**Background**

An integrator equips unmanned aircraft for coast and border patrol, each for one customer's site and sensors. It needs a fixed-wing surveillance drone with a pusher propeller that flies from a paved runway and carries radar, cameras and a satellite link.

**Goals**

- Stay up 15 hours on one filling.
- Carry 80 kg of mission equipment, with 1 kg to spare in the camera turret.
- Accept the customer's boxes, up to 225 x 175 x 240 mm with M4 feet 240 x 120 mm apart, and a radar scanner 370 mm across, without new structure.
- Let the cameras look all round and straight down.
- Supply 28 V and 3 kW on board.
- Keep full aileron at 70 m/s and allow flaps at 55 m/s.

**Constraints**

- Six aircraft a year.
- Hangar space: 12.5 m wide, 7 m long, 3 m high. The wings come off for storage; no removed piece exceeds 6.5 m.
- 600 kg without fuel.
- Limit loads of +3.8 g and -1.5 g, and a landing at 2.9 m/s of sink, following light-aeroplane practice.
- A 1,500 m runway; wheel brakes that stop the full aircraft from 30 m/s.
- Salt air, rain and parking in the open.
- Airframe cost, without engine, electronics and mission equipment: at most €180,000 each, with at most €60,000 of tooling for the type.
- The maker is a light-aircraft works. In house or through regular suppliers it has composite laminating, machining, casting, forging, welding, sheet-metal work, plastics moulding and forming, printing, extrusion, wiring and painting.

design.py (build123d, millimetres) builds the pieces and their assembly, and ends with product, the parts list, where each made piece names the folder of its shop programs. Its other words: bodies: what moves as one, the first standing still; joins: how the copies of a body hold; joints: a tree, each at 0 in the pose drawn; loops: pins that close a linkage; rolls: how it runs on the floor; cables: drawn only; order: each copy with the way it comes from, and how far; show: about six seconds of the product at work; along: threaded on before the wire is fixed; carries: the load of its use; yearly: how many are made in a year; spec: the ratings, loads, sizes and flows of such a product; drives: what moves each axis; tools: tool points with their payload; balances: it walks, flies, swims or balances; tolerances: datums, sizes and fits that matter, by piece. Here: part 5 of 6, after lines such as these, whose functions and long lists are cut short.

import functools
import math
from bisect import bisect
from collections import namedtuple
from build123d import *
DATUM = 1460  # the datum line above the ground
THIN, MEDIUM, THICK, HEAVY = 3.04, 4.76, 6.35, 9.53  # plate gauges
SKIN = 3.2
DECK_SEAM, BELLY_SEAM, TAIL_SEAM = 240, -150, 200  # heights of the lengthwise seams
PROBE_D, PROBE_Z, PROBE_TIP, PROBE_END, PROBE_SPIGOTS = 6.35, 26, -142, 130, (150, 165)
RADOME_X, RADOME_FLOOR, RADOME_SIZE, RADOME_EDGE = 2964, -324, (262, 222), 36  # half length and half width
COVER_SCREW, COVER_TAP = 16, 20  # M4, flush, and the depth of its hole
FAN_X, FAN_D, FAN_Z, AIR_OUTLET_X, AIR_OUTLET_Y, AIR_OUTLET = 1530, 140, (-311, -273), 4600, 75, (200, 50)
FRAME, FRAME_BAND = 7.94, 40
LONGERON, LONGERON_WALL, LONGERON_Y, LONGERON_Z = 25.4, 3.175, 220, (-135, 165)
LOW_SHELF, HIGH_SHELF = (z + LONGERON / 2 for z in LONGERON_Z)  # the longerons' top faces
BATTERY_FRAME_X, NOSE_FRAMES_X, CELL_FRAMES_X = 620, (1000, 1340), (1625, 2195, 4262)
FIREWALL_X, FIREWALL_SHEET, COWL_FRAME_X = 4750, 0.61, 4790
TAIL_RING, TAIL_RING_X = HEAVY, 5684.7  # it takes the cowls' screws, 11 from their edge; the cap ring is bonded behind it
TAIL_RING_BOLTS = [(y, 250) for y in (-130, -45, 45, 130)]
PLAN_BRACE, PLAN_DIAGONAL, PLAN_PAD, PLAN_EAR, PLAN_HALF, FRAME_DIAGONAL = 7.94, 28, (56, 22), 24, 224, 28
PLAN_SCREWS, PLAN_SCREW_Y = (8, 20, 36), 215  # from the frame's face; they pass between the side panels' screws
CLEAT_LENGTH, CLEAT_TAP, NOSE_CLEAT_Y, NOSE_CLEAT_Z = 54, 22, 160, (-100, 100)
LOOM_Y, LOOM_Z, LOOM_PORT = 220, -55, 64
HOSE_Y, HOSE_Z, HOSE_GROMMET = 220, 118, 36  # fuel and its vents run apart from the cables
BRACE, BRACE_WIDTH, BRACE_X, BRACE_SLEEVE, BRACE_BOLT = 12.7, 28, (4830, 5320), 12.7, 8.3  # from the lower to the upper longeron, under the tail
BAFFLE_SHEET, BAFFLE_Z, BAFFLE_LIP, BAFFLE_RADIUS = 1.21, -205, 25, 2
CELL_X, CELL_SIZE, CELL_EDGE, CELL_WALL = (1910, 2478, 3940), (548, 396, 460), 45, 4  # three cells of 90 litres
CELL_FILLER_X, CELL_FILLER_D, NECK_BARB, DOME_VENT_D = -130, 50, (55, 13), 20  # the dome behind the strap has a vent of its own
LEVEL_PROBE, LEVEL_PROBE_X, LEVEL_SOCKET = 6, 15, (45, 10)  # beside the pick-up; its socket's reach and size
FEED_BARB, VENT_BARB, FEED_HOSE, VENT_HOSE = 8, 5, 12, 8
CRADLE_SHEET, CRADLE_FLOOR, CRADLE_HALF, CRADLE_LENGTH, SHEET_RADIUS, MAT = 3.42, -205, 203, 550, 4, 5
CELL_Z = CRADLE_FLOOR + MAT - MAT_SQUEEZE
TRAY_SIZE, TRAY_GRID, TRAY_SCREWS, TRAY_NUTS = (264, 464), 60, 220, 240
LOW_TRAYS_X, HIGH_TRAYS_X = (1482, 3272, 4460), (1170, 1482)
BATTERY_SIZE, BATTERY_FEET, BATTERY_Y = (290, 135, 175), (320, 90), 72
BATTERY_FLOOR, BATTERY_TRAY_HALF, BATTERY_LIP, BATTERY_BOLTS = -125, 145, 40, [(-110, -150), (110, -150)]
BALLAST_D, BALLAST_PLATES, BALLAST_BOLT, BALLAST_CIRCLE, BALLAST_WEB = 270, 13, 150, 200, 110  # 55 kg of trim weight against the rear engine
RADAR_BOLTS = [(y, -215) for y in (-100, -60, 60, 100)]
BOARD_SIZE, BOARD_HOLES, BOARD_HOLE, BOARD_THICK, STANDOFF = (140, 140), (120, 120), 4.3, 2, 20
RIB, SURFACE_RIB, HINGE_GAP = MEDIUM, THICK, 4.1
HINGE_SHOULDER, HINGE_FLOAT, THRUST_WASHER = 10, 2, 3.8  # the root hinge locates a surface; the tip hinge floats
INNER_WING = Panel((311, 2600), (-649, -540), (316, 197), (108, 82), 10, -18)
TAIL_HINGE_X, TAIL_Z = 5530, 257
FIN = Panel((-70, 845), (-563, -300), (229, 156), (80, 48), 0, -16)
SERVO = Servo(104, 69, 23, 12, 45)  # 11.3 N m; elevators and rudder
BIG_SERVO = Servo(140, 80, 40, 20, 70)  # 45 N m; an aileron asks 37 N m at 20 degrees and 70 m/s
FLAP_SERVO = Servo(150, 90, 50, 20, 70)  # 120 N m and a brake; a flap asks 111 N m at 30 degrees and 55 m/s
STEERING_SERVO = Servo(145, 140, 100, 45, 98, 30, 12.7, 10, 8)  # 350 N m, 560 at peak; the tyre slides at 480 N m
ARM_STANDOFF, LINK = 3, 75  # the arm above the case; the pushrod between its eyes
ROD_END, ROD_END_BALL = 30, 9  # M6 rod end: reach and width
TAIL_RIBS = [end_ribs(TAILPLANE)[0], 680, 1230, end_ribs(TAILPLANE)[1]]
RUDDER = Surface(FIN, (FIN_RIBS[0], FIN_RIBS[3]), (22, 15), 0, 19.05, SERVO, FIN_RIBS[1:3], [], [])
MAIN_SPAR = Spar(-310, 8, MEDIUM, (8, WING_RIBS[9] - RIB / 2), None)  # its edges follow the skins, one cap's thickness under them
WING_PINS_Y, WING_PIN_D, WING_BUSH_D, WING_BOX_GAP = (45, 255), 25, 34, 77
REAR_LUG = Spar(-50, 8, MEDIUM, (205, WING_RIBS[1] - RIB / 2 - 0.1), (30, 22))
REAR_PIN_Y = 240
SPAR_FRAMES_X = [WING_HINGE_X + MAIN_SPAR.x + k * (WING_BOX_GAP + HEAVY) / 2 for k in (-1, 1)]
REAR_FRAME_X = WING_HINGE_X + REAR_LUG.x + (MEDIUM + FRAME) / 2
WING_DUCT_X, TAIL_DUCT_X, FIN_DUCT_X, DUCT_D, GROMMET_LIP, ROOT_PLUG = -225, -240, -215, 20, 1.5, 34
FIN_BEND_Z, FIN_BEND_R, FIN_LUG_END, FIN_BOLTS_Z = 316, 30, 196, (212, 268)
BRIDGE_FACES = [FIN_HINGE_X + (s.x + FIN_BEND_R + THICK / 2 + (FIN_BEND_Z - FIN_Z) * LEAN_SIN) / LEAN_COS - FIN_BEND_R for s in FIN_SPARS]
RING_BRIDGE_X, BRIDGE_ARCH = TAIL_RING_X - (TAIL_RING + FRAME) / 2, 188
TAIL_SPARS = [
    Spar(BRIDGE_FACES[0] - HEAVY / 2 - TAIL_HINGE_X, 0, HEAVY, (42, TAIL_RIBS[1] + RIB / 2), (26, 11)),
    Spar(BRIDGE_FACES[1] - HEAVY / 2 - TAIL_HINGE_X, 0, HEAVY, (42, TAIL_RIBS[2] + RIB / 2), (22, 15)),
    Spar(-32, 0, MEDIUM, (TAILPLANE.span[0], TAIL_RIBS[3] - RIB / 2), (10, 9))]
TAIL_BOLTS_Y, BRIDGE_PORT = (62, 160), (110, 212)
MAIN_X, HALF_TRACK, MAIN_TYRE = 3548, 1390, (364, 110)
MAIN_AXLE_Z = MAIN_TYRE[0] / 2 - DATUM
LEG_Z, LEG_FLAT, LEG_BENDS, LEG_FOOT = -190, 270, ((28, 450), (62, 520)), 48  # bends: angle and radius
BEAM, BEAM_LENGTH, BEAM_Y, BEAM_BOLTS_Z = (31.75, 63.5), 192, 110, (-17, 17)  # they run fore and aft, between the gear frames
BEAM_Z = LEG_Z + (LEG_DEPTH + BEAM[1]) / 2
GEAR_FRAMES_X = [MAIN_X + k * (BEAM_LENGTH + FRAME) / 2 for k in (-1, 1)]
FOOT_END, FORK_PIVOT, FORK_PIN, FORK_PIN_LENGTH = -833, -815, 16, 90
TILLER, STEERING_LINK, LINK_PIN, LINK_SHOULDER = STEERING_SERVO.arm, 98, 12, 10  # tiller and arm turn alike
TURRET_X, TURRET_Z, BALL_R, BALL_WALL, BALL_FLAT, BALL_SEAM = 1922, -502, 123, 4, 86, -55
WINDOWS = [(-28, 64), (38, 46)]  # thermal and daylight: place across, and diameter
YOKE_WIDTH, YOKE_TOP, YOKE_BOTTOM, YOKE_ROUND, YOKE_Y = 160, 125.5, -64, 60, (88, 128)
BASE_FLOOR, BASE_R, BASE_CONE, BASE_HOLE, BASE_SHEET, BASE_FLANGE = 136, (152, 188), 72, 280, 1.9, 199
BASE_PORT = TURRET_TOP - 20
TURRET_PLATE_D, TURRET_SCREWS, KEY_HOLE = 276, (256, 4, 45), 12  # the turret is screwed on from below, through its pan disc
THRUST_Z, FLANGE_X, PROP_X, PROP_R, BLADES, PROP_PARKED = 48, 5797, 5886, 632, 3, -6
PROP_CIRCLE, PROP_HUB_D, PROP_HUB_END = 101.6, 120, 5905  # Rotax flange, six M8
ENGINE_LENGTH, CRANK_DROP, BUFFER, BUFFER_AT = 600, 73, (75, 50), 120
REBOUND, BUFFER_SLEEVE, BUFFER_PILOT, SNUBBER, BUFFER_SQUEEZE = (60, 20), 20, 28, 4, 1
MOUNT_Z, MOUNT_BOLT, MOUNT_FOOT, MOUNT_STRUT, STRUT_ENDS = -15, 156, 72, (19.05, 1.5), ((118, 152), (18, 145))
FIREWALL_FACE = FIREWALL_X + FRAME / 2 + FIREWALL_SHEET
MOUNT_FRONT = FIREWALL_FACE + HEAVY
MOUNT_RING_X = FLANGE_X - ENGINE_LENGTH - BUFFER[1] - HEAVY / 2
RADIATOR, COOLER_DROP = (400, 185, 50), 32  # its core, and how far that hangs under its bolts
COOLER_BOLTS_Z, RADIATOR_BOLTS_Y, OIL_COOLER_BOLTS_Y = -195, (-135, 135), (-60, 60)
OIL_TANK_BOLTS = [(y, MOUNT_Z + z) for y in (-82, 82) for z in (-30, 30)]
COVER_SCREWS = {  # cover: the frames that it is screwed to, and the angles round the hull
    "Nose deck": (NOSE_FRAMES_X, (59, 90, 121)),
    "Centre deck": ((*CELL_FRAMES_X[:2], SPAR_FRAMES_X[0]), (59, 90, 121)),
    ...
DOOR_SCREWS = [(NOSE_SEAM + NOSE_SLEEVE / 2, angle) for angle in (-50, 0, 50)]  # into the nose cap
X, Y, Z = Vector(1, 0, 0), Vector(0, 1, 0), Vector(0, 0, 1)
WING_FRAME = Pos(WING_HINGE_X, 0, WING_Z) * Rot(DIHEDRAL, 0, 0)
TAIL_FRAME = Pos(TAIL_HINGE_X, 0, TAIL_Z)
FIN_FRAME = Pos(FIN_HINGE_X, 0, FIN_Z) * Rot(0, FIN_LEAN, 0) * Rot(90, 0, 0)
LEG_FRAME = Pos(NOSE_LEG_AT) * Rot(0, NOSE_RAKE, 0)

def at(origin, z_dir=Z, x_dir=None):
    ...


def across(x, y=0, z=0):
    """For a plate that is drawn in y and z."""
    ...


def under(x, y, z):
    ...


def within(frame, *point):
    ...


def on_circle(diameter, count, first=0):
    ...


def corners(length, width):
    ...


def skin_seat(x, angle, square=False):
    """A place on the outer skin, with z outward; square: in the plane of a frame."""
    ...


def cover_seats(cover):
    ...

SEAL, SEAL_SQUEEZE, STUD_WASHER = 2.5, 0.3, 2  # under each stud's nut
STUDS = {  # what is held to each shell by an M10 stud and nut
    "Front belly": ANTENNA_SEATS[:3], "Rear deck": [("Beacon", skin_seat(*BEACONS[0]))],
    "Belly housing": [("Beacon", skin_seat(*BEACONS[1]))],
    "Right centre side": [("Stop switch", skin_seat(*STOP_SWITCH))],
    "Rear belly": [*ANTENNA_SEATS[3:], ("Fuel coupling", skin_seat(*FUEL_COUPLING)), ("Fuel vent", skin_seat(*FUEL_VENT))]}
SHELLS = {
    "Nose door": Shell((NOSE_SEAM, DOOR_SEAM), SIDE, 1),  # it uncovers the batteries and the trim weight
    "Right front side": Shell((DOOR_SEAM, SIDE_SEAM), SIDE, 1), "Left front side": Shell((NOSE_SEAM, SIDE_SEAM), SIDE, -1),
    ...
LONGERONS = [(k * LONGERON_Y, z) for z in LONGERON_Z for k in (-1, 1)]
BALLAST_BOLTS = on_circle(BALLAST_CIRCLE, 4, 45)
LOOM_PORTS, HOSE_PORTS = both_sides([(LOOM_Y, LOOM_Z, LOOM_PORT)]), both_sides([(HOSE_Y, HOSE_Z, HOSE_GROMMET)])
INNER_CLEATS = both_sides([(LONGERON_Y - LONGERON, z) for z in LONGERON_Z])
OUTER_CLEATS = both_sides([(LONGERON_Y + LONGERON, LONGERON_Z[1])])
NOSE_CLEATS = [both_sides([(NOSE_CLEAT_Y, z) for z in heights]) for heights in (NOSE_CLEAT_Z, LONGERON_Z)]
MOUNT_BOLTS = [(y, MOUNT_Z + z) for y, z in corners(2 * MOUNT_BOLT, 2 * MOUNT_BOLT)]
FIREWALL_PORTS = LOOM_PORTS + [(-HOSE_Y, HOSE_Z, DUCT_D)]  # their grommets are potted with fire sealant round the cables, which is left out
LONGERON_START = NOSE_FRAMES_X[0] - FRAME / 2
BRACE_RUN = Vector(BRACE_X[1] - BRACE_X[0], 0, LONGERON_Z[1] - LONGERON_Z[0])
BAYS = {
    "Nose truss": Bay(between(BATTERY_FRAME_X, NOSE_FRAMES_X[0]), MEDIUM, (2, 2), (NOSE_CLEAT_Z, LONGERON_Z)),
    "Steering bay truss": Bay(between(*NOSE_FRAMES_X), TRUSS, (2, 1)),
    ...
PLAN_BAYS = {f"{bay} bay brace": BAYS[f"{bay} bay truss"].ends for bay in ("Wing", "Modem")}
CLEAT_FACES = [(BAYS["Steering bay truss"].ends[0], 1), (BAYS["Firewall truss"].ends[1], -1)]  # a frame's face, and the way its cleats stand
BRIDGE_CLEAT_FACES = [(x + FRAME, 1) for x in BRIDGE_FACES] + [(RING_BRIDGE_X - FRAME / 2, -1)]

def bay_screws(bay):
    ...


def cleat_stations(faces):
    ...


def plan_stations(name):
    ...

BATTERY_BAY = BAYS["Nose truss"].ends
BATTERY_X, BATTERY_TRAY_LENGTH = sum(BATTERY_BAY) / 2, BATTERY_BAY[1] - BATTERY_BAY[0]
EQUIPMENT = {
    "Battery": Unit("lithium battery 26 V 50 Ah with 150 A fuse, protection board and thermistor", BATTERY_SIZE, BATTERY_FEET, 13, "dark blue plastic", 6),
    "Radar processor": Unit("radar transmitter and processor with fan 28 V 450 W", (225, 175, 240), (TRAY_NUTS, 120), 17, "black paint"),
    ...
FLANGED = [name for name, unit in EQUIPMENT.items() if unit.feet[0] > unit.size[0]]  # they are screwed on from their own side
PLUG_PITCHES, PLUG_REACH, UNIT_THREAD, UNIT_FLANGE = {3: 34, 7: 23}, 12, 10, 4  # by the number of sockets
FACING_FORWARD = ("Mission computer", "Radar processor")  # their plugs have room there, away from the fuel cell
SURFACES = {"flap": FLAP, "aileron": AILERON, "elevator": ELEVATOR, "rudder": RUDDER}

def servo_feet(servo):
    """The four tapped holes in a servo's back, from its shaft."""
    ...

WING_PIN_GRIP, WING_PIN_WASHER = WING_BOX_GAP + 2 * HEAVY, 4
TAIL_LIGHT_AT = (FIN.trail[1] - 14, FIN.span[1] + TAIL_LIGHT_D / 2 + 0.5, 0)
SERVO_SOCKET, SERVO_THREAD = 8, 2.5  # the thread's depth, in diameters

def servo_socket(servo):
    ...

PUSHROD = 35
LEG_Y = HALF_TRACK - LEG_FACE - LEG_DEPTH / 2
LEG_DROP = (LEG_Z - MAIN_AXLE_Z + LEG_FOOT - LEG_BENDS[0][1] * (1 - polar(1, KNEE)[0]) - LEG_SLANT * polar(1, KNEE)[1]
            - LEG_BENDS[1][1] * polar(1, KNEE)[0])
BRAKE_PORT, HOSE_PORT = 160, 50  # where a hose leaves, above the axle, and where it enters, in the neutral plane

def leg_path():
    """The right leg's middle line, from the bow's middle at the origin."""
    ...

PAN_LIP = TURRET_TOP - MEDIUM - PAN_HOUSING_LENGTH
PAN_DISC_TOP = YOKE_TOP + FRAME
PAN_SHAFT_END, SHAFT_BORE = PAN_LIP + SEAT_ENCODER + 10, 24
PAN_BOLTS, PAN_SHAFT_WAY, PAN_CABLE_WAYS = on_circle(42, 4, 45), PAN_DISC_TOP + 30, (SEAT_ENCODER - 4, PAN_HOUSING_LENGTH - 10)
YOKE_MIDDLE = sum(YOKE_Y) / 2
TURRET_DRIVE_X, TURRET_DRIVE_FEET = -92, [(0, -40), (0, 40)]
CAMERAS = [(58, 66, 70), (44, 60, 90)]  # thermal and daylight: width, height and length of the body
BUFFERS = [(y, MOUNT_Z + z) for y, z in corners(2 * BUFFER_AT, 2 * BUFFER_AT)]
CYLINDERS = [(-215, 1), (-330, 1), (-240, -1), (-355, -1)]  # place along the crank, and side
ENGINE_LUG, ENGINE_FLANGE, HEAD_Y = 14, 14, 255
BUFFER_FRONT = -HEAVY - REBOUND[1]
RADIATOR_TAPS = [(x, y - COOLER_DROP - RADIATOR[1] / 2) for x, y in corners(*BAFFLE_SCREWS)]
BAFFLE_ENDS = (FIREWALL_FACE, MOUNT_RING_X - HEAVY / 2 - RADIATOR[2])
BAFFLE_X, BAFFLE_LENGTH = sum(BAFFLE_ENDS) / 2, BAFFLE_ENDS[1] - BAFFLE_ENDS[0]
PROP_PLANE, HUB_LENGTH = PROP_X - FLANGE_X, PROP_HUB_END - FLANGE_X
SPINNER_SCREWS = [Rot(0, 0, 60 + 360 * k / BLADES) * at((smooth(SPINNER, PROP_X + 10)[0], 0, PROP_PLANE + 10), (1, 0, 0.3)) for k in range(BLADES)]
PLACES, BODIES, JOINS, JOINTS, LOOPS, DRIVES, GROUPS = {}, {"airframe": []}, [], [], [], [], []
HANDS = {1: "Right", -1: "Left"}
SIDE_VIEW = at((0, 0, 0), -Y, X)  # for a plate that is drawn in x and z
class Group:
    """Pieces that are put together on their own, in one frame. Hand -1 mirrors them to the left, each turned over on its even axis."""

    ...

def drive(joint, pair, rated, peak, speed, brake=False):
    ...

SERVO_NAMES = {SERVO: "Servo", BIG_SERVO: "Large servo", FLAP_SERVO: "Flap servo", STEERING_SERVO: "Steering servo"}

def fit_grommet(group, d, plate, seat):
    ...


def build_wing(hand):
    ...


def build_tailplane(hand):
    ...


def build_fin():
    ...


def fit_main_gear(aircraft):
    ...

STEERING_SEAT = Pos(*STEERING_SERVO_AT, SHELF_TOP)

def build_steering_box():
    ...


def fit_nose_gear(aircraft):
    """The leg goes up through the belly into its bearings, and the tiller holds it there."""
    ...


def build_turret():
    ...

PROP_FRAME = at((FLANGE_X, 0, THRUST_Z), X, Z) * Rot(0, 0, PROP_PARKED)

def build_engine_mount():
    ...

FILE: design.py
def fit_engine_bay(aircraft):
    """Behind the firewall the upper longerons run on alone, propped by two braces, and carry the tail on three bridges."""
    wall, plates = aircraft.put("Firewall", across(FIREWALL_FACE - FIREWALL_SHEET / 2), X * 1000), FRAME + FIREWALL_SHEET
    for y, z, d in FIREWALL_PORTS:
        fit_grommet(aircraft, d, plates, across(FIREWALL_FACE - plates / 2, y, z))
    fit_cleats(aircraft, *CLEAT_FACES[1], INNER_CLEATS, plates)
    for name in BAYS:
        if name not in ("Nose truss", "Wing bay truss"):
            fit_truss(aircraft, name)
    aircraft.put("Oil tank", across(FIREWALL_FACE, 0, MOUNT_Z), X * 1000)
    aircraft.fasten("Cap screw M6x12", [across(FIREWALL_FACE + 4, *p) for p in OIL_TANK_BOLTS])
    aircraft.put("Cowl frame", across(COWL_FRAME_X), X * 1000, glue=LONGERON_COPIES)
    aircraft.put("Radiator baffle", Pos(BAFFLE_X, 0, BAFFLE_Z), X * 1000, glue=[wall])
    for piece, x in BRIDGES.items():
        aircraft.put(piece, across(x), X * 800, glue=LONGERON_COPIES[2:])
    for face in BRIDGE_CLEAT_FACES:
        fit_cleats(aircraft, *face, OUTER_CLEATS)
    aircraft.fasten("Cap screw M6x50", [at((x, side * (LONGERON_Y - LONGERON / 2), LONGERON_Z[1]), Y * -side)
                                        for x in cleat_stations(BRIDGE_CLEAT_FACES) for side in (-1, 1)])
    for k, side in enumerate((-1, 1)):
        inner = side * (LONGERON_Y - LONGERON / 2)
        seats = [at((x, inner, z), Y * side) for x, z in zip(BRACE_X, LONGERON_Z)]
        for seat, longeron_copy in zip(seats, LONGERON_COPIES[k::2]):
            aircraft.put("Brace sleeve", seat, Y * side * 30, glue=[longeron_copy])
        aircraft.put("Tail brace", at((sum(BRACE_X) / 2, inner - side * BRACE / 2, sum(LONGERON_Z) / 2), Y, BRACE_RUN), Y * side * -55, X * 1000)
        aircraft.bolt(8, 50, [seat * Pos(0, 0, LONGERON) for seat in seats], LONGERON + BRACE)


def fit_engine(aircraft):
    aircraft.fit(build_engine_mount(), X * 1000)
    for y, z in MOUNT_BOLTS:
        aircraft.fasten("Cap screw M10x30", [across(MOUNT_FRONT, y, z)], X * 70, Y * 3 * y)
        aircraft.fasten("Lock nut M10", [at((FIREWALL_X - FRAME / 2, y, z), -X)])
    aircraft.fasten("Button screw M5x10", [at((BAFFLE_ENDS[1] - BAFFLE_SHEET, y, COOLER_BOLTS_Z + z), -X) for y, z in RADIATOR_TAPS])
    flange = Pos(FLANGE_X, 0, THRUST_Z)
    unit = [aircraft.copy("Engine", flange), aircraft.copy("Propeller shaft", PROP_FRAME, "propeller"), aircraft.copy("Exhaust", flange)]
    unit += [aircraft.copy("Valve cover", flange * at((x, side * HEAD_Y, -CRANK_DROP), Y * side, X)) for x, side in CYLINDERS]
    aircraft.step(unit, X * 600)
    for y, z in BUFFERS:
        aircraft.fasten("Cap screw M12x120", [across(FLANGE_X - ENGINE_LENGTH + ENGINE_LUG, y, z)])
        aircraft.fasten("Lock nut M12", [at((MOUNT_RING_X + HEAVY / 2 + BUFFER_FRONT - SNUBBER, y, z), -X)], Y * 2 * y)
    aircraft.joint("propeller", "airframe", "propeller", PROP_FRAME.position, X)
    drive("propeller", unit[:2], 200, 215, 3600 * 6)  # 75 kW: a propeller of this size takes it at 3600 rpm, and gives 1.4 kN at rest


def fit_propeller(aircraft):
    rotor = Group("propeller", PROP_FRAME, body="propeller")
    rotor.steps = aircraft.steps
    plate = rotor.put("Spinner plate", Pos(0, 0, MEDIUM / 2), Z * 30)
    rotor.put("Spinner skirt", Pos(), Z * 30, glue=[plate])
    rotor.put("Propeller", Pos(), Z * 130)
    rotor.fasten("Cap screw M8x120", [Pos(*p, HUB_LENGTH) for p in on_circle(PROP_CIRCLE, 6, 30)])
    rotor.put("Spinner", Pos(), Z * 60)
    rotor.fasten("Tapping screw 3.5x9.5", [seat * Pos(0, 0, -0.4) for seat in SPINNER_SCREWS])


# ---------------------------------------------------------------- fuselage
LONGERON_COPIES = [f"{level} longeron-{k}" for level in ("Lower", "Upper") for k in (1, 2)]
FRAMES = {  # from the firewall forward
    "Rear cell frame": CELL_FRAMES_X[2], "Rear gear frame": GEAR_FRAMES_X[1], "Front gear frame": GEAR_FRAMES_X[0], "Drag frame": REAR_FRAME_X,
    "Rear spar frame": SPAR_FRAMES_X[1], "Front spar frame": SPAR_FRAMES_X[0], "Middle cell frame": CELL_FRAMES_X[1],
    "Front cell frame": CELL_FRAMES_X[0], "Rear nose frame": NOSE_FRAMES_X[1], "Front nose frame": NOSE_FRAMES_X[0]}
BRIDGES = {"Front bridge": BRIDGE_FACES[0] + FRAME / 2, "Rear bridge": BRIDGE_FACES[1] + FRAME / 2, "Ring bridge": RING_BRIDGE_X}
TRAYS = {  # station and height: what stands on the tray, and where across it
    (LOW_TRAYS_X[0], LOW_SHELF): [("Mission computer", 90), ("Radar processor", -90)],
    (LOW_TRAYS_X[1], LOW_SHELF): [("Satellite modem", 90), ("Servo board", -90)],
    (LOW_TRAYS_X[2], LOW_SHELF): [("Generator regulator", 90), ("Brake pump", -120)],
    (HIGH_TRAYS_X[0], HIGH_SHELF): [("Flight computer", 120), ("Navigation unit", 0), ("Flight computer", -120)],
    (HIGH_TRAYS_X[1], HIGH_SHELF): [("Transponder", 90), ("Link radio", -90)]}
BOARD_X = TRAY_GRID / 2
FRAME_PORTS = {  # frames that carry the looms and hoses: thickness, and holes with grommets
    **dict.fromkeys(("Rear cell frame", "Rear gear frame", "Drag frame", "Middle cell frame", "Rear nose frame"), (FRAME, LOOM_PORTS)),
    **dict.fromkeys(("Rear spar frame", "Front spar frame"), (HEAVY, LOOM_PORTS + HOSE_PORTS))}


def fit_frames(aircraft):
    firewall = aircraft.put("Firewall frame", across(FIREWALL_X))
    for (y, z), name in zip(LONGERONS, LONGERON_COPIES):
        aircraft.put(name[:-2], Pos(LONGERON_START, y, z) * Rot(180 * (y < 0), 0, 0), X * -1000, glue=[firewall])
    plates = []
    for piece, x in FRAMES.items():
        aircraft.put(piece, across(x), X * (LONGERON_START - x - 50), glue=LONGERON_COPIES + plates)
        thickness, ports = FRAME_PORTS.get(piece, (FRAME, []))
        for y, z, d in ports:
            fit_grommet(aircraft, d, thickness, at((x, y, z), -X))
        if piece == "Front gear frame":
            for y in (-BEAM_Y, BEAM_Y):
                aircraft.put("Gear beam", Pos(MAIN_X, y, BEAM_Z), Z * -200)
                aircraft.fasten("Cap screw M12x35", [at((MAIN_X + k * (BEAM_LENGTH / 2 + FRAME), y, BEAM_Z + z), X * k) for z in BEAM_BOLTS_Z for k in (-1, 1)])
        if piece == "Rear nose frame":
            box, plates = build_steering_box()
            JOINS.extend([plate, "Rear nose frame-1", "glue"] for plate in plates)
            aircraft.fit(box, X * -400)


def fit_cleats(aircraft, face, way, places, plate=FRAME):
    for y, z in places:
        aircraft.put("Frame cleat", at((face, y, z), X * way, Z), X * way * 10, Z * math.copysign(300, z))
        aircraft.fasten("Cap screw M8x25", [at((face - way * plate, y, z), X * -way)])


def fit_truss(aircraft, name):
    bay, inside = BAYS[name], name == "Wing bay truss"
    face = NOSE_CLEAT_Y + LONGERON / 2 if name == "Nose truss" else LONGERON_Y + (-1 if inside else 1) * LONGERON / 2
    for k, side in enumerate((-1, 1)):
        out, seat = Y * side * (-1 if inside else 1), Y * side * face
        bonded = LONGERON_COPIES[k::2] * (name not in ("Nose truss", "Wing bay truss"))
        way = {"Wing bay truss": [out * 45, Z * 600], "Nose truss": [out * 5, Z * 30, out * 200]}.get(name, [out * 200])
        aircraft.put(name, Pos(seat + out * bay.thick / 2) * SIDE_VIEW, *way, glue=bonded)
        for x, z in bay_screws(bay):
            length = 50 if x in cleat_stations(CLEAT_FACES) else 30
            aircraft.fasten(f"Cap screw M6x{length}", [at(seat + out * bay.thick + Vector(x, 0, z), out)])


def stand_unit(group, piece, seat, plate, tray=None, screw=12):
    """A case on a plate: screwed through its flange into clinch nuts, or from the plate's other side."""
    unit, out, tray = EQUIPMENT[piece], Plane(seat).z_dir, tray or group.steps[0]["put"]
    beneath = [seat * under(*p, -plate) for p in corners(*unit.feet)]
    for place in beneath * (piece in FLANGED):
        group.put(f"Clinch nut M{unit.thread}", place, out * -10, press=tray)
    group.put(piece, seat, out * 30)
    heads = [seat * Pos(*p, UNIT_FLANGE) for p in corners(*unit.feet)] if piece in FLANGED else beneath
    group.fasten(f"Button screw M{unit.thread}x{screw}", heads)


def fit_plan_brace(aircraft, name, level):
    """Under the lower longerons it is bonded and screwed; on the upper ones it is only screwed."""
    out, middle = Z * (2 * level - 1), X * sum(PLAN_BAYS[name]) / 2
    face = Z * LONGERON_Z[level] + out * (LONGERON / 2 + PLAN_BRACE)
    if level and name == "Modem bay brace":
        stand = Group("antenna stand", Pos(middle + face))
        stand.put(name, Pos(0, 0, -PLAN_BRACE / 2))
        stand_unit(stand, "Satellite antenna", Pos(), PLAN_BRACE, screw=16)
        aircraft.fit(stand, out * 300)
    else:
        aircraft.put(name, Pos(middle + face - out * PLAN_BRACE / 2), out * 300, glue=LONGERON_COPIES[:2] * (1 - level))
    aircraft.fasten("Cap screw M6x35", [at(face + (x, k * PLAN_SCREW_Y, 0), out) for x in plan_stations(name) for k in (-1, 1)])


def fit_batteries(aircraft):
    tray = Group("battery bay", Pos(BATTERY_X, 0, BATTERY_FLOOR))
    tray.put("Battery tray", Pos())
    for k in (-1, 1):
        stand_unit(tray, "Battery", Pos(0, k * BATTERY_Y, 0), THIN)
    aircraft.fit(tray, X * -50)
    aircraft.fasten("Cap screw M6x12", [at((BATTERY_BAY[1] - THIN, *p), -X) for p in BATTERY_BOLTS])
    face, stack = BATTERY_BAY[0] - FRAME, BALLAST_PLATES * HEAVY
    aircraft.put("Battery frame", across(BATTERY_FRAME_X), X * -50)
    aircraft.bolt(6, 20, [at((face, *p), -X) for p in BATTERY_BOLTS], FRAME + THIN)
    for x, way, places in zip(BATTERY_BAY, (1, -1), NOSE_CLEATS):
        fit_cleats(aircraft, x, way, places)
    fit_truss(aircraft, "Nose truss")
    for k in range(BALLAST_PLATES):
        aircraft.put("Ballast plate", across(face - (k + 0.5) * HEAVY), X * -50)
    aircraft.fasten(f"Cap screw M10x{BALLAST_BOLT}", [at((face - stack, *p), -X) for p in BALLAST_BOLTS])
    for y, z in BALLAST_BOLTS:
        aircraft.put("Lock nut M10", across(BATTERY_BAY[0], y, z), X * 22, Z * 400)


def fit_tray(aircraft, x, z):
    tray = Group(f"tray at {x}, {z:.0f}", Pos(x, 0, z + THIN))
    tray.put("Equipment tray", Pos(0, 0, -THIN / 2))
    for piece, y in TRAYS[x, z]:
        if piece in EQUIPMENT:
            stand_unit(tray, piece, Pos(0, y, 0) * Rot(0, 0, 180 * (piece in FACING_FORWARD)), THIN)
            if piece == "Flight computer":  # under the plastic deck, each receiver's antenna sees the sky
                tray.put("Navigation antenna", Pos(0, y, EQUIPMENT[piece].size[2]), Z * 30, glue=[f"{piece}-{len(PLACES[piece])}"])
            continue
        posts = [Pos(BOARD_X + dx, y + dy, 0) for dx, dy in corners(*BOARD_HOLES)]
        for post in posts:
            tray.put("Standoff", post, Z * 30)
            tray.fasten("Button screw M4x10", [post * under(0, 0, -THIN)])
        tray.put(piece, Pos(BOARD_X, y, STANDOFF), Z * 30)
        tray.fasten("Button screw M4x10", [post * Pos(0, 0, STANDOFF + BOARD_THICK) for post in posts])
    aircraft.fit(tray, *([Z * 10, Y * 650] if z < 0 else [Z * 300]))
    aircraft.fasten("Button screw M5x30", [Pos(x + dx, y, z + THIN) for dx, y in corners(TRAY_SCREWS, 2 * LONGERON_Y)])


def fit_cell(aircraft, k):
    x = CELL_X[k]
    mat = aircraft.put("Cell mat", Pos(x, 0, CRADLE_FLOOR + MAT / 2), Z * 600, glue=[f"Cell cradle-{k + 1}"])
    cell = Group(f"fuel cell {k + 1}", Pos(x, 0, CELL_Z))
    tank = cell.put("Fuel cell", Pos(), rests=[mat])
    cell.put("Filler neck", Pos(CELL_FILLER_X, 0, CELL_SIZE[2]), Z * 460, weld=[tank])
    cell.put("Rear cell vent" if k == 2 else "Dome vent", Pos(-CELL_FILLER_X, 0, CELL_SIZE[2]), Z * 460, weld=[tank])
    aircraft.fit(cell, Z * 600)
    aircraft.put("Cell strap", Pos(x, 0, HIGH_SHELF + HEAVY / 2), Z * 220)
    aircraft.fasten("Button screw M5x35", [Pos(x, side * LONGERON_Y, HIGH_SHELF + HEAVY) for side in (-1, 1)])


def fit_shell(aircraft, name):
    """Covers are screwed on; the other shells are bonded to the frames that they cross."""
    shell = SHELLS[name]
    way = Y * shell.side if shell.side else Z * (1 if shell.heights[0] > 0 else -1)
    stations = {**FRAMES, **BRIDGES, "Battery frame": BATTERY_FRAME_X, "Firewall frame": FIREWALL_X, "Cowl frame": COWL_FRAME_X, "Tail ring": TAIL_RING_X}
    frames = [f"{piece}-1" for piece, x in stations.items() if shell.stations[0] < x < shell.stations[1] and name not in COVER_SCREWS]
    if name in STUDS:
        unit = Group(name.lower())
        unit.put(name, Pos(), glue=frames)
        for piece, seat in STUDS[name]:
            unit.put(piece, seat, Plane(seat).z_dir * 40)
            inside = seat * under(0, 0, SEAL_SQUEEZE - SKIN)
            for part, height in (("Sealing washer", 0), ("Stud washer", SEAL), ("Thin nut M10", SEAL + STUD_WASHER)):
                unit.fasten(part, [inside * Pos(0, 0, height)])
        aircraft.fit(unit, way * 500)
    else:
        aircraft.put(name, Pos(), way * 500, glue=frames)
    aircraft.fasten(f"Flush screw M4x{COVER_SCREW}", cover_seats(name))


def fit_wing(aircraft, hand):
    root = Group("wing root", WING_FRAME, hand)
    root.steps = aircraft.steps
    root.fit(build_wing(hand), Y * 400)
    for y in WING_PINS_Y:
        head = at((MAIN_SPAR.x + WING_PIN_GRIP / 2, y, MAIN_SPAR.z), X)
        root.put("Wing pin", head, X * 125, Y * (100 - y), Z * 500)
        root.put("Wing pin washer", head * under(0, 0, -WING_PIN_GRIP), X * -19, Y * (100 - y), Z * 500)
        root.put("Wing pin nut", head * under(0, 0, -WING_PIN_GRIP - WING_PIN_WASHER), X * -13.5, Y * (100 - y), Z * 500)
    head = at((REAR_LUG.x - MEDIUM / 2, REAR_PIN_Y, REAR_LUG.z), -X)
    root.fasten("Cap screw M12x30", [head], Y * -70, Z * 500)
    root.put("Lock nut M12", head * under(0, 0, -MEDIUM - FRAME), X * 18, Y * -70, X * -16.5, Z * 500)


def fit_tail(aircraft):
    end = Group("tail cap")
    hoop = end.put("Tail ring", across(TAIL_RING_X))
    hoop = end.put("Cap ring", across(TAIL_RING_X + TAIL_RING), X * 20, glue=[hoop])
    end.put("Tail cap", Pos(), X * 50, glue=[hoop])
    aircraft.fit(end, X * 200)
    aircraft.fasten("Cap screw M6x20", [at((RING_BRIDGE_X - FRAME / 2, *p), -X) for p in TAIL_RING_BOLTS])
    fit_shell(aircraft, "Tail deck")
    gap = (HIGH_SHELF + TAIL_SEAM) / 2  # the bolts come in between longeron and deck
    for hand, side in HANDS.items():
        root = Group("tail root", TAIL_FRAME, hand)
        root.steps = aircraft.steps
        for which in ("front", "rear"):
            root.put(f"{side} {which} fairing", Pos(), Y * 250, glue=["Tail deck-1"])
        root.fit(build_tailplane(hand), Y * 320)
        root.bolt(8, 30, [at((spar.x - HEAVY / 2, y, 0), -X) for spar in TAIL_SPARS[:2] for y in TAIL_BOLTS_Y], HEAVY + FRAME, Z * (gap - TAIL_Z), Y * 400)
    aircraft.fit(build_fin(), Z * 200)
    for z in FIN_BOLTS_Z[::-1]:
        aircraft.bolt(8, 25, [at((x - THICK, 0, z), -X) for x in BRIDGE_FACES], THICK + FRAME, Z * (gap - z), Y * 450)

def build_aircraft():
    aircraft = Group("aircraft")
    fit_frames(aircraft)
    fit_cleats(aircraft, *CLEAT_FACES[0], INNER_CLEATS)
    cradles = [aircraft.put("Cell cradle", Pos(x, 0, 0), Z * 100, Y * 650, glue=LONGERON_COPIES[:2]) for x in CELL_X]
    stand_unit(aircraft, "Fuel pump module", under(CELL_X[2], 0, CRADLE_FLOOR - CRADLE_SHEET), CRADLE_SHEET, cradles[2:], 10)
    turret_screws = [Pos(TURRET_X + x, y, CRADLE_FLOOR) for x, y in on_circle(*TURRET_SCREWS)]
    for place in turret_screws:
        aircraft.put("Clinch nut M5", place, Z * 10, press=cradles[:1])
    for name in PLAN_BAYS:
        fit_plan_brace(aircraft, name, 0)
    face = SPAR_FRAMES_X[1] + HEAVY / 2
    aircraft.put("Radar antenna", Pos(face, 0, 0), Z * -200)
    aircraft.fasten("Cap screw M6x20", [across(face + 10, *p) for p in RADAR_BOLTS])
    base = aircraft.put("Turret base", Pos(TURRET_X, 0, TURRET_Z), Z * -200, glue=cradles[:1])
    aircraft.put("Pan seal", Pos(TURRET_X, 0, TURRET_Z), Z * -30, glue=[base])
    for x in LOW_TRAYS_X:
        fit_tray(aircraft, x, LOW_SHELF)
    fit_engine_bay(aircraft)
    fit_batteries(aircraft)
    fit_engine(aircraft)
    fit_tail(aircraft)
    fit_main_gear(aircraft)
    for name in ("Front belly", "Rear belly"):
        fit_shell(aircraft, name)
    aircraft.put("Bay fan", Pos(FAN_X, 0, 0), Z * -48, Y * 400, glue=["Front belly-1"])
    fit_nose_gear(aircraft)
    aircraft.fit(build_turret(), Z * -300)
    aircraft.fasten("Button screw M5x10", [place * under(0, 0, -CRADLE_SHEET - MEDIUM) for place in turret_screws], Z * -450)
    for x in HIGH_TRAYS_X:
        fit_tray(aircraft, x, HIGH_SHELF)
    for k in range(len(CELL_X)):
        fit_cell(aircraft, k)
    fit_shell(aircraft, "Left front side")
    nose = Group("nose")
    cap = nose.put("Nose cap", Pos(), glue=["Left front side-1"])
    nose.put("Air data probe", at((PROBE_TIP, 0, PROBE_Z), X, Y), X * -200, glue=[cap])
    aircraft.fit(nose, Y * 400)
    for name in ("Right front side", "Right centre side", "Left centre side"):
        fit_shell(aircraft, name)
    for hand in HANDS:
        fit_wing(aircraft, hand)
    fit_truss(aircraft, "Wing bay truss")
    for name in PLAN_BAYS:
        fit_plan_brace(aircraft, name, 1)
    for name in COVER_SCREWS:
        fit_shell(aircraft, name)
    aircraft.fasten("Tapping screw 3.5x9.5", [skin_seat(*place) * Pos(0, 0, 0.1) for place in DOOR_SCREWS])
    for hand, side in HANDS.items():
        aircraft.put(f"{side} scoop inlet", Pos(), Y * hand * 100, glue=[f"{side} centre side-1"])
        aircraft.put(f"{side} scoop duct", Pos(), Y * hand * 100, glue=[f"{side} cowl-1"])
    fit_propeller(aircraft)
    return aircraft


AIRCRAFT = build_aircraft()


# ================================================================ cables and hoses
BOARD_AT = Vector(LOW_TRAYS_X[1] + BOARD_X, dict(TRAYS[LOW_TRAYS_X[1], LOW_SHELF])["Servo board"], LOW_SHELF + THIN + STANDOFF + BOARD_THICK)
BOARD_PLUGS = {  # the keyed plugs on the servo board, from its middle
    "supply": (-56, 0), "right computer": (56, 22), "left computer": (56, -22), "lights": (56, 0),
    **{name: (-40 + 20 * k, 58) for k, name in enumerate(("right flap", "right aileron", "right elevator", "upper rudder", "steering"))},
    **{name: (-40 + 20 * k, -58) for k, name in enumerate(("left flap", "left aileron", "left elevator", "lower rudder", "brake pump"))}}
LANES = [(y, z) for y in (-6, 6) for z in (0, -12, 12, -23, 23)]  # places in a loom
INSIDE = 185  # between the units and the longerons


def cable(d, points, finish="black rubber", bodies=None):
    """Straight runs with rounded corners. bodies: what carries each point, if not the airframe."""
    points, through = [Vector(p) for p in points], []
    for k, (b, body) in enumerate(zip(points, bodies or ["airframe"] * len(points))):
        runs = [b - points[k - 1]] * (k > 0) + [p - b for p in points[k + 1:k + 2]]
        reach = min(4 * d, *(0.48 * run.length for run in runs)) * (len(runs) - 1)
        for run, side in zip(runs, (-1, 1)):
            through.append([body, AIRCRAFT.point(*(b + run.normalized() * reach * side)), list(run.normalized())])
    return {"d": d, "finish": finish, "through": through}


def handed(point, hand):
    x, y, z = point
    return Vector(x, hand * y, z)


def on_piece(piece, *point, k=0):
    return within(PLACES[piece][k], *point) - Z * DATUM


def socket(piece, plug, k=0):
    """Out of a case's socket, counted from its middle toward the right side, to where the cable can turn."""
    unit, forward = EQUIPMENT[piece], piece in FACING_FORWARD
    y = plug * PLUG_PITCHES[unit.sockets] * (-1 if forward else 1)
    return [on_piece(piece, unit.size[0] / 2 + PLUG_REACH + reach, y, unit.size[2] / 2, k=k) for reach in (0, 42 if forward else 24)]


def board_plug(name, side):
    plug = BOARD_AT + Vector(*BOARD_PLUGS[name], 10)
    return [plug, Vector(plug.X, plug.Y, 135), Vector(plug.X, INSIDE + 10, 135)] if side > 0 else [plug, plug + Z * 55]


def lane(side, number):
    return side * (LOOM_Y + LANES[number][0]), LOOM_Z + LANES[number][1]


def loom(d, side, number, start, end, finish="black rubber"):
    """From one lead along a lane of the right or left loom to the other lead."""
    def joined(lead):
        last = Vector(lead[-1])
        below = [(last.X + 4, last.Y, 120), (last.X - 10, side * INSIDE, 90)] * (last.Z > LONGERON_Z[1])
        return [*lead, *below, (last.X - 10 * bool(below), *lane(side, number))]

    return cable(d, joined(start) + joined(end)[::-1], finish)


def from_belly(piece, side, x, k=0):
    """From a stud in the belly to the station where it finds room, and up inside the lower longeron."""
    stud = on_piece(piece, 0, 0, -16, k=k)
    return [stud, (stud.X, 0, -222), (stud.X, side * 110, -222), (x, side * 120, -222), (x, side * INSIDE, -175), (x, side * INSIDE, -100)]


def to_servo(frame, hand, servo, rib_y, duct, rise):
    """Out of the servo's socket, and back through the duct toward the root."""
    x, y = servo_socket(servo) - LINK, rib_y + RIB / 2 + servo.height + SERVO_SOCKET
    points = [within(frame, *p) for p in ((x, y, rise), (x, y + 26, rise), (duct[0], y + 26, rise + duct[1]))]
    return [handed(p, hand) for p in points]


def wing_cables(hand, kind, offset):
    """From the servo to the root socket, and from the root plug to the board."""
    surface, duct = SURFACES[kind], WING_DUCT_X + offset
    on_duct = lambda y: handed(within(WING_FRAME, duct, y, surface.rise), hand)
    root = INNER_WING.span[0]
    outboard = to_servo(WING_FRAME, hand, surface.servo, surface.servo_ribs[0], (duct, 0), surface.rise) + [on_duct(root + 16)]
    inboard = [on_duct(root - ROOT_PLUG), on_duct(LOOM_Y + 6)]
    return [cable(6, outboard), loom(6, hand, 9 if offset > 0 else 7, inboard, board_plug(f"{HANDS[hand].lower()} {kind}", hand))]


def past_engine(side, number, offset):
    """From the front bridge down to the firewall."""
    y, z = BRIDGE_PORT[0] + offset[0], BRIDGE_PORT[1] + offset[1]
    return [(BRIDGE_FACES[0] + 34, side * y, z), (5040, side * y, z), (4960, side * LOOM_Y, 60), (4900, lane(side, number)[0], -10)]


def elevator_cable(hand):
    x = TAIL_HINGE_X + TAIL_DUCT_X
    lead = to_servo(TAIL_FRAME, hand, SERVO, TAIL_RIBS[0], (TAIL_DUCT_X, 0), 0) + [(x, hand * 160, TAIL_Z)]
    return loom(6, hand, 4, lead + past_engine(hand, 4, (5, 0)), board_plug(f"{HANDS[hand].lower()} elevator", hand))


def fin_cable(d, lead, side, number, plug, duct, offset):
    foot = within(FIN_FRAME, FIN_DUCT_X + duct[0], -70, duct[1])
    return loom(d, side, number, lead + [(foot.X, -foot.Y, foot.Z)] + past_engine(side, number, offset), board_plug(plug, side))


def tail_light_cable():
    top = FIN.span[1]
    lead = [within(FIN_FRAME, x, top + y, 0) for x, y in ((TAIL_LIGHT_AT[0], 2), (34, 2), (16, 10), (FIN_DUCT_X + 5, 10))]
    return fin_cable(2.4, lead, 1, 3, "lights", (5, 0), (-4, 5))


def brake_hose(hand):
    path, root = leg_path(), Vector(MAIN_X, 0, LEG_Z)
    port, aft = Vector(MAIN_X, LEG_Y, MAIN_AXLE_Z + BRAKE_PORT), MAIN_X + 75
    inside = [root + path @ (1 - (LEG_DROP + k * 70) / path.length) for k in range(20)]
    lead = [port + (0, 45, -36), port + (0, 45, 0), port, *inside, (MAIN_X, HOSE_PORT, LEG_Z), (aft, HOSE_PORT, LEG_Z), (aft, HOSE_PORT, LOOM_Z - 23)]
    return loom(5, hand, 3, [handed(p, hand) for p in lead], socket("Brake pump", hand))


PUMP_PORTS = {"supply": -3, "filling": -2, "cell 1": -1, "cell 2": 0, "cell 3": 1, "second pick-up": 2, "engine": 3}
HOSE_LANES = [(-6.5, -5), (6.5, -5), (0, 7)]  # one for each cell


def from_fuel_pump(port, side):
    """Aft from the pumps to behind the rear cell frame, and up inside the lower longeron."""
    start = socket("Fuel pump module", PUMP_PORTS[port])[0]
    x = CELL_FRAMES_X[2] + 36 + 6 * PUMP_PORTS[port]
    return [start, (CELL_X[2] + CRADLE_LENGTH / 2 - 60, start.Y, start.Z), (CELL_FRAMES_X[2] - 20, start.Y, -225), (x, start.Y, -225),
            (x, side * INSIDE, -165), (x, side * INSIDE, -100)]


NECK_TOP = CELL_Z + CELL_SIZE[2] + NECK_BARB[1]
OVER_CELL = [(130, NECK_TOP), (178, 263), (222, 223), (252, 190)]  # from a neck, round the upper longeron


def level_lead(cell_x):
    """From a cell's level probe, down outside the left side panel."""
    x = cell_x + CELL_FILLER_X + LEVEL_SOCKET[0]
    return [(x, 0, NECK_TOP)] + [(x + 25, -y, z) for y, z in [(0, NECK_TOP), *OVER_CELL, (OVER_CELL[-1][0], LOOM_Z)]]


def fuel_hoses():
    """Each cell feeds its valve along the left side and breathes overboard along the right; the coupling fills them through the same valves."""
    hoses, top = [], NECK_TOP
    vent, coupling = ([on_piece(piece, 0, 0, -reach) for reach in (32, 60)] for piece in ("Fuel vent", "Fuel coupling"))
    for k, (x, (dy, dz)) in enumerate(zip(CELL_X, HOSE_LANES)):
        dome, x, y, z = x - CELL_FILLER_X, x + CELL_FILLER_X, HOSE_Y + dy, HOSE_Z + dz
        neck = [(NECK_BARB[0], top), *OVER_CELL, (OVER_CELL[-1][0], 140), (y, z)]
        feed = from_fuel_pump(f"cell {k + 1}", -1)
        turn = feed[-1][0]
        hoses += [cable(FEED_HOSE, [(x, -a, b) for a, b in neck] + [(turn, -y, z), (turn, -INSIDE, z - 50)] + feed[::-1], "blue rubber"),
                  cable(VENT_HOSE, [(x, a, b) for a, b in neck] + [(vent[1].X, y, z), (vent[1].X, INSIDE, z - 50)] + vent[::-1], "blue rubber"),
                  cable(VENT_HOSE, [(dome, 30, top), (dome, 90, top), (x, 90, top)], "blue rubber")]
    second, dome, z = from_fuel_pump("second pick-up", -1), CELL_X[2] - CELL_FILLER_X, HOSE_Z - 22  # the rear cell's, under the other hoses
    turn, over = second[-1][0], [(30, top), *OVER_CELL, (OVER_CELL[-1][0], z + 15), (HOSE_Y, z)]
    hoses.append(cable(FEED_HOSE, [(dome, -a, b) for a, b in over] + [(turn, -HOSE_Y, z), (turn, -INSIDE, z - 50)] + second[::-1], "blue rubber"))
    line, carburettor = from_fuel_pump("engine", -1), Vector(FLANGE_X - 440, -150, THRUST_Z + 50)
    to_engine = [(line[-1][0], -INSIDE, HOSE_Z - 50), (line[-1][0] + 60, -HOSE_Y, HOSE_Z), (4840, -HOSE_Y, HOSE_Z), (4920, -179, 100), (5260, -179, 100)]
    filling = from_fuel_pump("filling", 1)[:4]
    return hoses + [cable(FEED_HOSE, line + to_engine + [carburettor - X * 40, carburettor], "blue rubber"),
                    jumper(FEED_HOSE, filling + [(filling[-1][0] + 60, *list(coupling[1])[1:])], coupling, "blue rubber")]


def air_data_lines():
    """Total and static pressure go to both flight computers; the right one heats the probe."""
    lines = []
    for side, k in ((1, 0), (-1, 1)):
        way = lambda z: [(300, 0, PROBE_Z + z), (460, side * 150, z), (1080, side * 156, z), (1300, side * 156, 100 + z)]
        for x, across_stem, z in zip(PROBE_SPIGOTS, (-1, 1), (-3, 3)):
            lines.append(jumper(5, [(x, across_stem * 2, PROBE_Z), *way(z)], socket("Flight computer", side, k), "clear"))
        if side > 0:
            lines.append(jumper(3, [(PROBE_END + 5, 0, PROBE_Z - 3), *way(-8)], socket("Flight computer", side, k)))
    return lines


def turret_cables():
    centre, top = Vector(TURRET_X, 0, TURRET_Z), PAN_DISC_TOP
    motor_z, ring_z = (PAN_LIP + z for z in PAN_CABLE_WAYS)
    feed = socket("Mission computer", 0)
    port = [(-BASE_R[1] - 40, 0, BASE_PORT), (-BASE_R[1] + 30, 0, BASE_PORT), (-60, 95, ring_z), (2, 95, ring_z), (2, 22, ring_z)]
    fixed = [cable(5, feed + [(feed[1].X, 110, -40), (feed[1].X, 110, TURRET_Z + BASE_PORT)] + [centre + p for p in port]),
             cable(4, [centre + p for p in ((0, 40, motor_z), (0, 80, motor_z), (-2.6, 80, ring_z), (-2.6, 22, ring_z))])]
    runs = [[(0, 0, PAN_SHAFT_END - 15), (0, 0, top + 30), (-42, 0, top + 30), (-54, 0, top + 17), (TURRET_DRIVE_X + 25, 0, top + 17)]]
    for x, k, end in ((0, 1, 38), (-3, -1, 42), (3, -1, 0)):  # to the tilt motor, its encoder, and on through the trunnion to the cameras
        y = k * (YOKE_Y[1] - 2.5)
        runs.append([(TURRET_DRIVE_X + 3 * x, k * 33, top + 16), (TURRET_DRIVE_X + 3 * x, k * 70, top + 16), (x, k * YOKE_MIDDLE, top + 28),
                     (x, k * YOKE_MIDDLE, 86), (x, y if not end else k * 116, 66), (x, y if not end else k * 116, end)])
    turning = [cable(4, [centre + p for p in run], bodies=["turret yoke"] * len(run)) for run in runs[:-1]]
    for (y, _), (_, height, _) in zip(WINDOWS, CAMERAS):
        run = runs[-1] + [(3, -66, 0), (12, -66, 50), (12, y, 50), (12, y, height / 2)]
        turning.append(cable(3, [centre + p for p in run], bodies=["turret yoke"] * len(runs[-1]) + ["turret ball"] * 4))
    return fixed + turning


def jumper(d, start, end, finish="black rubber"):
    return cable(d, start + end[::-1], finish)


def engine_lead(side, x=5260):
    return [(x, side * 95, THRUST_Z - CRANK_DROP), (x, side * 190, THRUST_Z - CRANK_DROP)]


def all_cables():
    regulator = lambda plug: socket("Generator regulator", plug)
    steering = [within(LEG_FRAME * STEERING_SEAT, servo_socket(STEERING_SERVO), 0, STEERING_SERVO.height + SERVO_SOCKET + reach) for reach in (0, 30)]
    roof, stop = on_piece("Beacon", 0, 0, -16), on_piece("Stop switch", 0, 0, -26)
    altimeter, radio = (on_piece(f"{name} antenna", 0, 0, -16) for name in ("Altimeter", "Radio"))
    scanner, cooler_top = Vector(RADOME_X + 42, 0, RADAR_BOLTS[0][1] + 20), COOLER_BOLTS_Z - COOLER_DROP
    cables = [
        loom(12, 1, 1, engine_lead(1), regulator(1), "red rubber"), loom(8, -1, 1, engine_lead(-1), regulator(-1)),
        loom(10, -1, 0, regulator(-1), board_plug("supply", -1), "red rubber"), loom(8, 1, 2, regulator(0), socket("Mission computer", 1), "red rubber"),
        loom(8, -1, 7, regulator(0), socket("Radar processor", -1), "red rubber"), jumper(5, socket("Mission computer", -1), socket("Radar processor", 1)),
        loom(8, -1, 1, socket("Radar processor", 0), [scanner, scanner + X * 56, scanner + (56, 0, 100), scanner + (-16, -100, 128)]),
        jumper(5, [stop, stop - Y * 25, (4640, 258, 15), (4640, 150, 15)], regulator(1)),
        loom(5, 1, 7, regulator(1), from_fuel_pump("supply", 1)), loom(6, -1, 2, socket("Brake pump", 0), board_plug("brake pump", -1)),
        loom(8, 1, 3, socket("Mission computer", 1), socket("Satellite modem", 1)), loom(8, 1, 1, socket("Satellite modem", 0), socket("Satellite antenna", 1)),
        loom(5, -1, 2, socket("Satellite modem", -1), socket("Link radio", 1)), loom(5, 1, 7, socket("Flight computer", 1), regulator(0)),
        loom(5, -1, 7, socket("Flight computer", -1, 1), regulator(0)), loom(6, 1, 4, steering, board_plug("steering", 1)),
        loom(5, 1, 1, [altimeter, (altimeter.X, 0, -155), (550, 125, -110), (580, 156, LOOM_Z), (1080, 156, LOOM_Z)], socket("Transponder", 1)),
        loom(5, -1, 1, [radio, radio + Z * 40, (radio.X, -156, -165), (radio.X, -156, LOOM_Z), (1080, -156, LOOM_Z)], socket("Link radio", -1)),
        loom(5, -1, 6, from_belly("Link antenna", -1, 1310), socket("Link radio", 0)),
        loom(5, 1, 6, from_belly("Transponder antenna", 1, 4300), socket("Transponder", 0)),
        loom(4, -1, 9, [roof, (roof.X, 0, 268), (4240, -60, 255), (4240, -120, 240)], board_plug("lights", -1)),
        loom(4, -1, 8, from_belly("Beacon", -1, 4240, 1), board_plug("lights", -1)), tail_light_cable(),
        jumper(3, [(FAN_X, 0, FAN_Z[1] - 3), (FAN_X, 0, -215), (1400, 100, -215), (1316, 100, -215), (1316, 100, -20)], socket("Mission computer", -1)),
        *[loom(4, -1, 6, level_lead(x), regulator(-1)) for x in CELL_X], *air_data_lines(), *fuel_hoses(), *turret_cables()]
    for hand, k, radio_set, rudder in ((1, 0, "Transponder", 1), (-1, 1, "Link radio", 0)):
        computer = lambda plug: socket("Flight computer", plug * hand, k)
        cables += [
            loom(10, hand, 0 if hand > 0 else 3, socket("Battery", hand, 1 - k), regulator(hand), "red rubber"),
            loom(8, hand, 8 if hand > 0 else 4, computer(1), board_plug(f"{HANDS[hand].lower()} computer", hand)),
            jumper(3, [on_piece("Navigation antenna", reach, 0, 7, k=k) for reach in (25, 130)], socket("Navigation unit", hand)),
            jumper(6, computer(-1), socket("Navigation unit", hand)), loom(5, hand, 5, computer(0), socket(radio_set, -1)),
            *wing_cables(hand, "flap", 4), *wing_cables(hand, "aileron", -4), elevator_cable(hand), brake_hose(hand),
            fin_cable(6, to_servo(FIN_FRAME, -1, SERVO, RUDDER.servo_ribs[rudder], (FIN_DUCT_X - 3, 4 * hand), 0), hand, 2 if hand > 0 else 5,
                      ("lower rudder", "upper rudder")[rudder], (-3, 4 * hand), (-3, -4)),
            cable(16, [(5115, hand * 185, cooler_top), (5115, hand * 185, -160), (5280, hand * 195, -160), (5280, hand * 80, -76)]),  # coolant
            cable(12, [(5167, hand * 105, cooler_top), (5167, hand * 105, -198), (5400, hand * 30, -198), (5400, hand * 30, -135)], "steel"),  # oil
            cable(12, [(4887, hand * 12, MOUNT_Z + hand * 70), (5000, hand * 12, MOUNT_Z + hand * 70), (5100, hand * 70, -25), (5211, hand * 70, -25)], "steel")]
    return cables


# ================================================================ the product
GREY, WHITE, DARK = "#b4b8c0 paint", "#e2e2e4 paint", "#3a3632 paint"


def named(*words):
    return [piece for piece in PLACES if any(word in piece.lower() for word in words)]


# Screws in tapped holes are set with locking compound, and the propeller's are wired in pairs; the wire is left out
MADE = [  # material, finish and pieces; a later line overrules an earlier one
    ("aluminium 6061-T6", "aluminium", named(" frame", "bridge", " rib", " tube", "fin spar", "closing web", "spar cap") + [
        "Tail ring", "Cap ring", "Keel plate", "Bearing block", "Servo shelf", "Housing web", "Equipment tray", "Cell strap", "Camera bench", "Spinner plate",
        "Pan housing", "Pan shaft", "Trunnion", "Axle spacer", "Brace sleeve", "Frame cleat", "Turret plate"]),
    ("aluminium 7075-T6", "aluminium", named("spar web", " leaf", "tail spar", "spar frame", "gear frame", "longeron") + [*BAYS, *PLAN_BAYS] + [
        "Gear beam", "Leg clamp", "Main hub", "Tiller", "Steering link", "Tail brace", "Rear spar lug", "Rear spar splice"]),
    ("aluminium 6061-T6", GREY, named(" skin")),
    ("aluminium 5052-H32", "aluminium", ["Cell cradle", "Battery tray", "Radiator baffle"] + named("inner rear spar", "outer rear spar")),
    ("aluminium 5052-H32", GREY, named(" hatch")),
    ("aluminium 6061-T6", GREY, [f"Wing rib {k}" for k in (1, 5, 6)] + ["Tail rib 1", "Fin rib 1", "Fin rib 4"] + named("root rib", "tip rib")),
    ("aluminium 6061-T6", WHITE, ["Wing rib 10", "Tail rib 4", "Main rim half", "Nose rim half", "Hub cap", "Yoke arm", "Yoke cover", "Pan disc"]),
    ("aluminium 6061-T6", DARK, named("horn rib") + ["Horn foot"]),
    ("aluminium 7075-T6", WHITE, ["Main leg", "Leg foot"]),
    ("aluminium 5052-H32", WHITE, ["Turret base"]),
    ("alloy steel 42CrMo4", "zinc steel", ["Main axle", "Nose axle", "Steering spindle", "Wing pin", "Wing bush"]),
    ("alloy steel 42CrMo4", WHITE, ["Nose leg", "Strut lug"]),
    ("structural steel S355", DARK, ["Fork side", "Fork crown", "Fork stem", "Strut foot lug", "Mount ring", "Mount strut", "Mount foot",
                                     "Ballast plate"]),
    ("stainless steel 304", "stainless steel", ["Firewall"]),
    ("stainless steel 420", "stainless steel", ["Brake disc"]),
    ("PC", GREY, list(SHELLS)),
    ("PPSU", GREY, ["Right cowl", "Left cowl", "Chin cowl", "Tail deck", "Tail cap"]),  # round the engine: it bears 180 C, oil and flame; flamed before painting
    ("PC", "#a9a59e paint", ["Radome"]),
    ("PA12", GREY, named("scoop", "front fairing", "rear fairing", "fin cap") + ["Nose cap", "Rudder stub", "Trailing edge filler", "Spinner", "Spinner skirt"]),
    ("PA12", "#cfcdca paint", ["Sensor ball", "Ball face"]),
    ("PA6", "black plastic", ["Fuel cell"]),
    ("rubber NBR", "black rubber", ["Cell mat"]),
    ("FR4", "green", ["Servo board"])]
PITCH = {4: 0.7, 5: 0.8, 6: 1, 8: 1.25, 10: 1.5, 12: 1.75, 16: 2}


def thread(d, start, end, male=False, pitch=None):
    return {"male": male, "d": d, "pitch": pitch or PITCH[d], "from": list(start), "to": list(end)}


def tapped(d, places, start, end):
    return [thread(d, (*p, start), (*p, end)) for p in places]


def bought(name, finish, grams, material="steel", threads=(), **words):
    return {"bought": name, "finish": finish, "material": material, "grams": grams, **({"threads": list(threads)} if threads else {}), **words}


def unit(name, **parts):
    """The parts of one bought unit: finish, grams, material and threads of each."""
    return {piece.replace("_", " "): bought(name, *words) for piece, words in parts.items()}


def servo_unit(servo, name, grams, arm_grams):
    arm = servo.height + ARM_STANDOFF
    return {SERVO_NAMES[servo]: bought(name, "black anodised aluminium", grams - arm_grams, "aluminium",
                                       tapped(servo.screw, servo_feet(servo), 0, SERVO_THREAD * servo.screw)),
            SERVO_NAMES[servo] + " arm": bought(name, "blackened steel", arm_grams, threads=tapped(servo.pin, [(servo.arm, 0)], arm + servo.lever, arm))}


STUD = [thread(10, (0, 0, 0), (0, 0, -16), True)]
STANDARDS = {"Cap screw": "ISO4762", "Button screw": "ISO7380", "Flush screw": "ISO10642", "Lock nut": "ISO7040", "Thin nut": "ISO4035",
             "Dowel pin": "ISO2338", "Tapping screw": "TAPPING", "Clinch nut": "CLINCH"}
BOUGHT = {
    **{piece: {"bought": piece.replace(kind, standard)} for piece in PLACES for kind, standard in STANDARDS.items() if piece.startswith(kind)},
    "Wing pin nut": bought("self-locking thin nut M20 x 1.5, all metal", "zinc steel", 35, threads=[thread(20, (0, 0, 0), (0, 0, 10), pitch=1.5)]),
    "Axle washer": {"bought": "ISO7089 M20"}, "Stud washer": {"bought": "ISO7089 M10"}, "Fork washer": {"bought": "ISO7089 M12"},
    "Wing pin washer": bought("hardened washer 25 x 44 x 4", "zinc steel", 32), "Pushrod": {"bought": f"ROD M6x{PUSHROD}"},
    "Sealing washer": bought("FKM washer 10.2 x 24 x 2.5", "black rubber", 2, "rubber FKM"),
    **{piece: bought(f"silicone {piece.lower()}: hole x plate", "black rubber", 3, "rubber") for piece in named("grommet")},
    **{piece: bought(f"plain bush, {piece.lower()}: bore x length", "grey plastic", 1, "PA6") for piece in named("hinge sleeve")},
    "Nose bearing outer": {"bought": "BEARING 6004"}, "Nose bearing inner": {"bought": "BEARING 6004"},
    "Standoff": bought("brass pillar M4, 20 long, tapped through", "brass", 5, "brass", tapped(4, [(0, 0)], 0, STANDOFF)),
    "Hinge bush": bought("flanged plain bush 6 x 8 x 6, flange 12, plastic", "grey plastic", 0.3, "acetal (POM)"),
    **{piece: bought(f"hardened bolt with a ground shoulder of {d} x {length} and M{size} thread", "blackened steel", grams,
                     threads=[thread(size, (0, 0, -length), (0, 0, -length - threaded), True)])
       for piece, d, length, size, threaded, grams in (
           ("Hinge pin", 6, HINGE_SHOULDER, 5, 9.5, 6), ("Floating hinge pin", 6, HINGE_SHOULDER + HINGE_FLOAT, 5, 9.5, 7),
           ("Link pin", LINK_PIN, LINK_SHOULDER, 10, 16, 35), ("Fork pin", FORK_PIN, FORK_PIN_LENGTH, 12, 18, 195))},
    "Thrust washer": bought("plastic thrust washer 6.2 x 12 x 3.8", "grey plastic", 0.4, "PA6"),
    "Link bush": bought("wrapped bush 12 x 14 x 8, steel and PTFE", "steel", 2.5),
    "Steering shim": bought("laminated peel shim 45 x 55 x 1.5, layers of 0.05", "stainless steel", 9, "stainless steel 304"),
    "Pan seal": bought("axial lip seal 284 x 300 x 2.4, low friction", "black plastic", 20, "PA6"),
    **unit("sealed circular connector, 12 ways, 28 V 10 A: wall socket and keyed plug", Root_socket=("nickel", 25, "aluminium"), Root_plug=("nickel", 35, "aluminium")),
    "Air data probe": bought("pitot-static probe, heated, 28 V 28 W, with two hose spigots", "stainless steel", 55, "stainless steel 304"),
    "Navigation antenna": bought("active satellite navigation antenna 50 x 15, self-adhesive", "white plastic", 60, "ASA"),
    "Bay fan": bought("sealed fan 28 V 28 W, 140 round, with guard, 80 l/s", GREY, 450, "PA6-GF30"),
    "Dome vent": bought("weld-in float vent valve", "red plastic", 25, "PA6"),
    "Rear cell vent": bought("weld-in float vent valve with pick-up", "red plastic", 70, "PA6"),
    "Fork bush": bought("wrapped bush 16 x 18 x 15, steel and PTFE", "steel", 6),
    **unit("aircraft control rod end, female M6, bore 6, with a waisted shank", Rod_end=("blackened steel", 19.6, "steel", [thread(6, (ROD_END, 0, 0), (ROD_END - 12, 0, 0))]),
           Rod_end_ball=("chrome", 5.4)),
    **unit("sealed taper roller bearing, size 30206", Wheel_bearing_cup=("ground steel", 76), Wheel_bearing_cone=("ground steel", 154)),
    **unit("sealed taper roller bearing, size 30209", Steering_bearing_cup=("ground steel", 158), Steering_bearing_cone=("ground steel", 322)),
    **unit("sealed four-point bearing, bore 60, outside 78, 10 wide", Ring_bearing_outer=("ground steel", 55), Ring_bearing_inner=("ground steel", 49)),
    **unit("potted frameless motor 28 V 3 A, 1.4 N m, 85 outside, bore 51", Torque_stator=("copper", 332), Torque_rotor=("nickel", 120)),
    **unit("absolute ring encoder 85 x 51, 20 bit, 5 V", Encoder_stator=("black plastic", 45, "PA6"), Encoder_rotor=("black plastic", 20, "PA6")),
    **unit("slip ring, 24 ways, 28 V 5 A with Ethernet", Slip_ring_stator=("black anodised aluminium", 140, "aluminium"), Slip_ring_rotor=("gold", 40)),
    **unit("oil and gas shock strut 34/29, 2.2 kN extended and 17 kN closed, with eye and clevis", Strut_cylinder=(WHITE, 350), Strut_rod=(WHITE, 1250)),
    **unit("engine isolator, load half, 75 across and 50 high, bonded to its steel sleeve",
           Buffer_rubber=("black rubber", 230, "rubber"), Buffer_sleeve=("zinc steel", 220)),
    **unit("engine isolator, rebound half, 60 across and 20 high, bonded to its snubbing washer",
           Rebound_rubber=("black rubber", 65, "rubber"), Snubbing_washer=("zinc steel", 85)),
    **unit("flat-four petrol motor for aircraft, 75 kW, with 1.6:1 gearbox, throttle actuator, lagged exhaust, starter and 28 V 3 kW generator",
           Engine=("aluminium", 67000, "aluminium"),
           Valve_cover=("dark green paint", 250, "aluminium"), Exhaust=("stainless steel", 5000, "stainless steel 304"),
           Propeller_shaft=("steel", 3000, "steel", tapped(8, on_circle(PROP_CIRCLE, 6, 30), 0, -ENGINE_FLANGE))),
    **servo_unit(SERVO, "rotary servo actuator 28 V 2 A, 11.3 N m, RS-485", 340, 34),
    **servo_unit(BIG_SERVO, "rotary servo actuator 28 V 4 A, 45 N m, RS-485", 1200, 90),
    **servo_unit(FLAP_SERVO, "rotary servo actuator 28 V 4 A, 120 N m, with power-off brake, RS-485", 2100, 90),
    **servo_unit(STEERING_SERVO, "planetary rotary servo actuator 28 V 8 A, 350 N m, RS-485", 7000, 520),
    **{piece: bought(u.bought, u.finish, 1000 * u.kilograms, "aluminium", tapped(u.thread, corners(*u.feet), 0, UNIT_THREAD + 2) * (piece not in FLANGED))
       for piece, u in EQUIPMENT.items()},
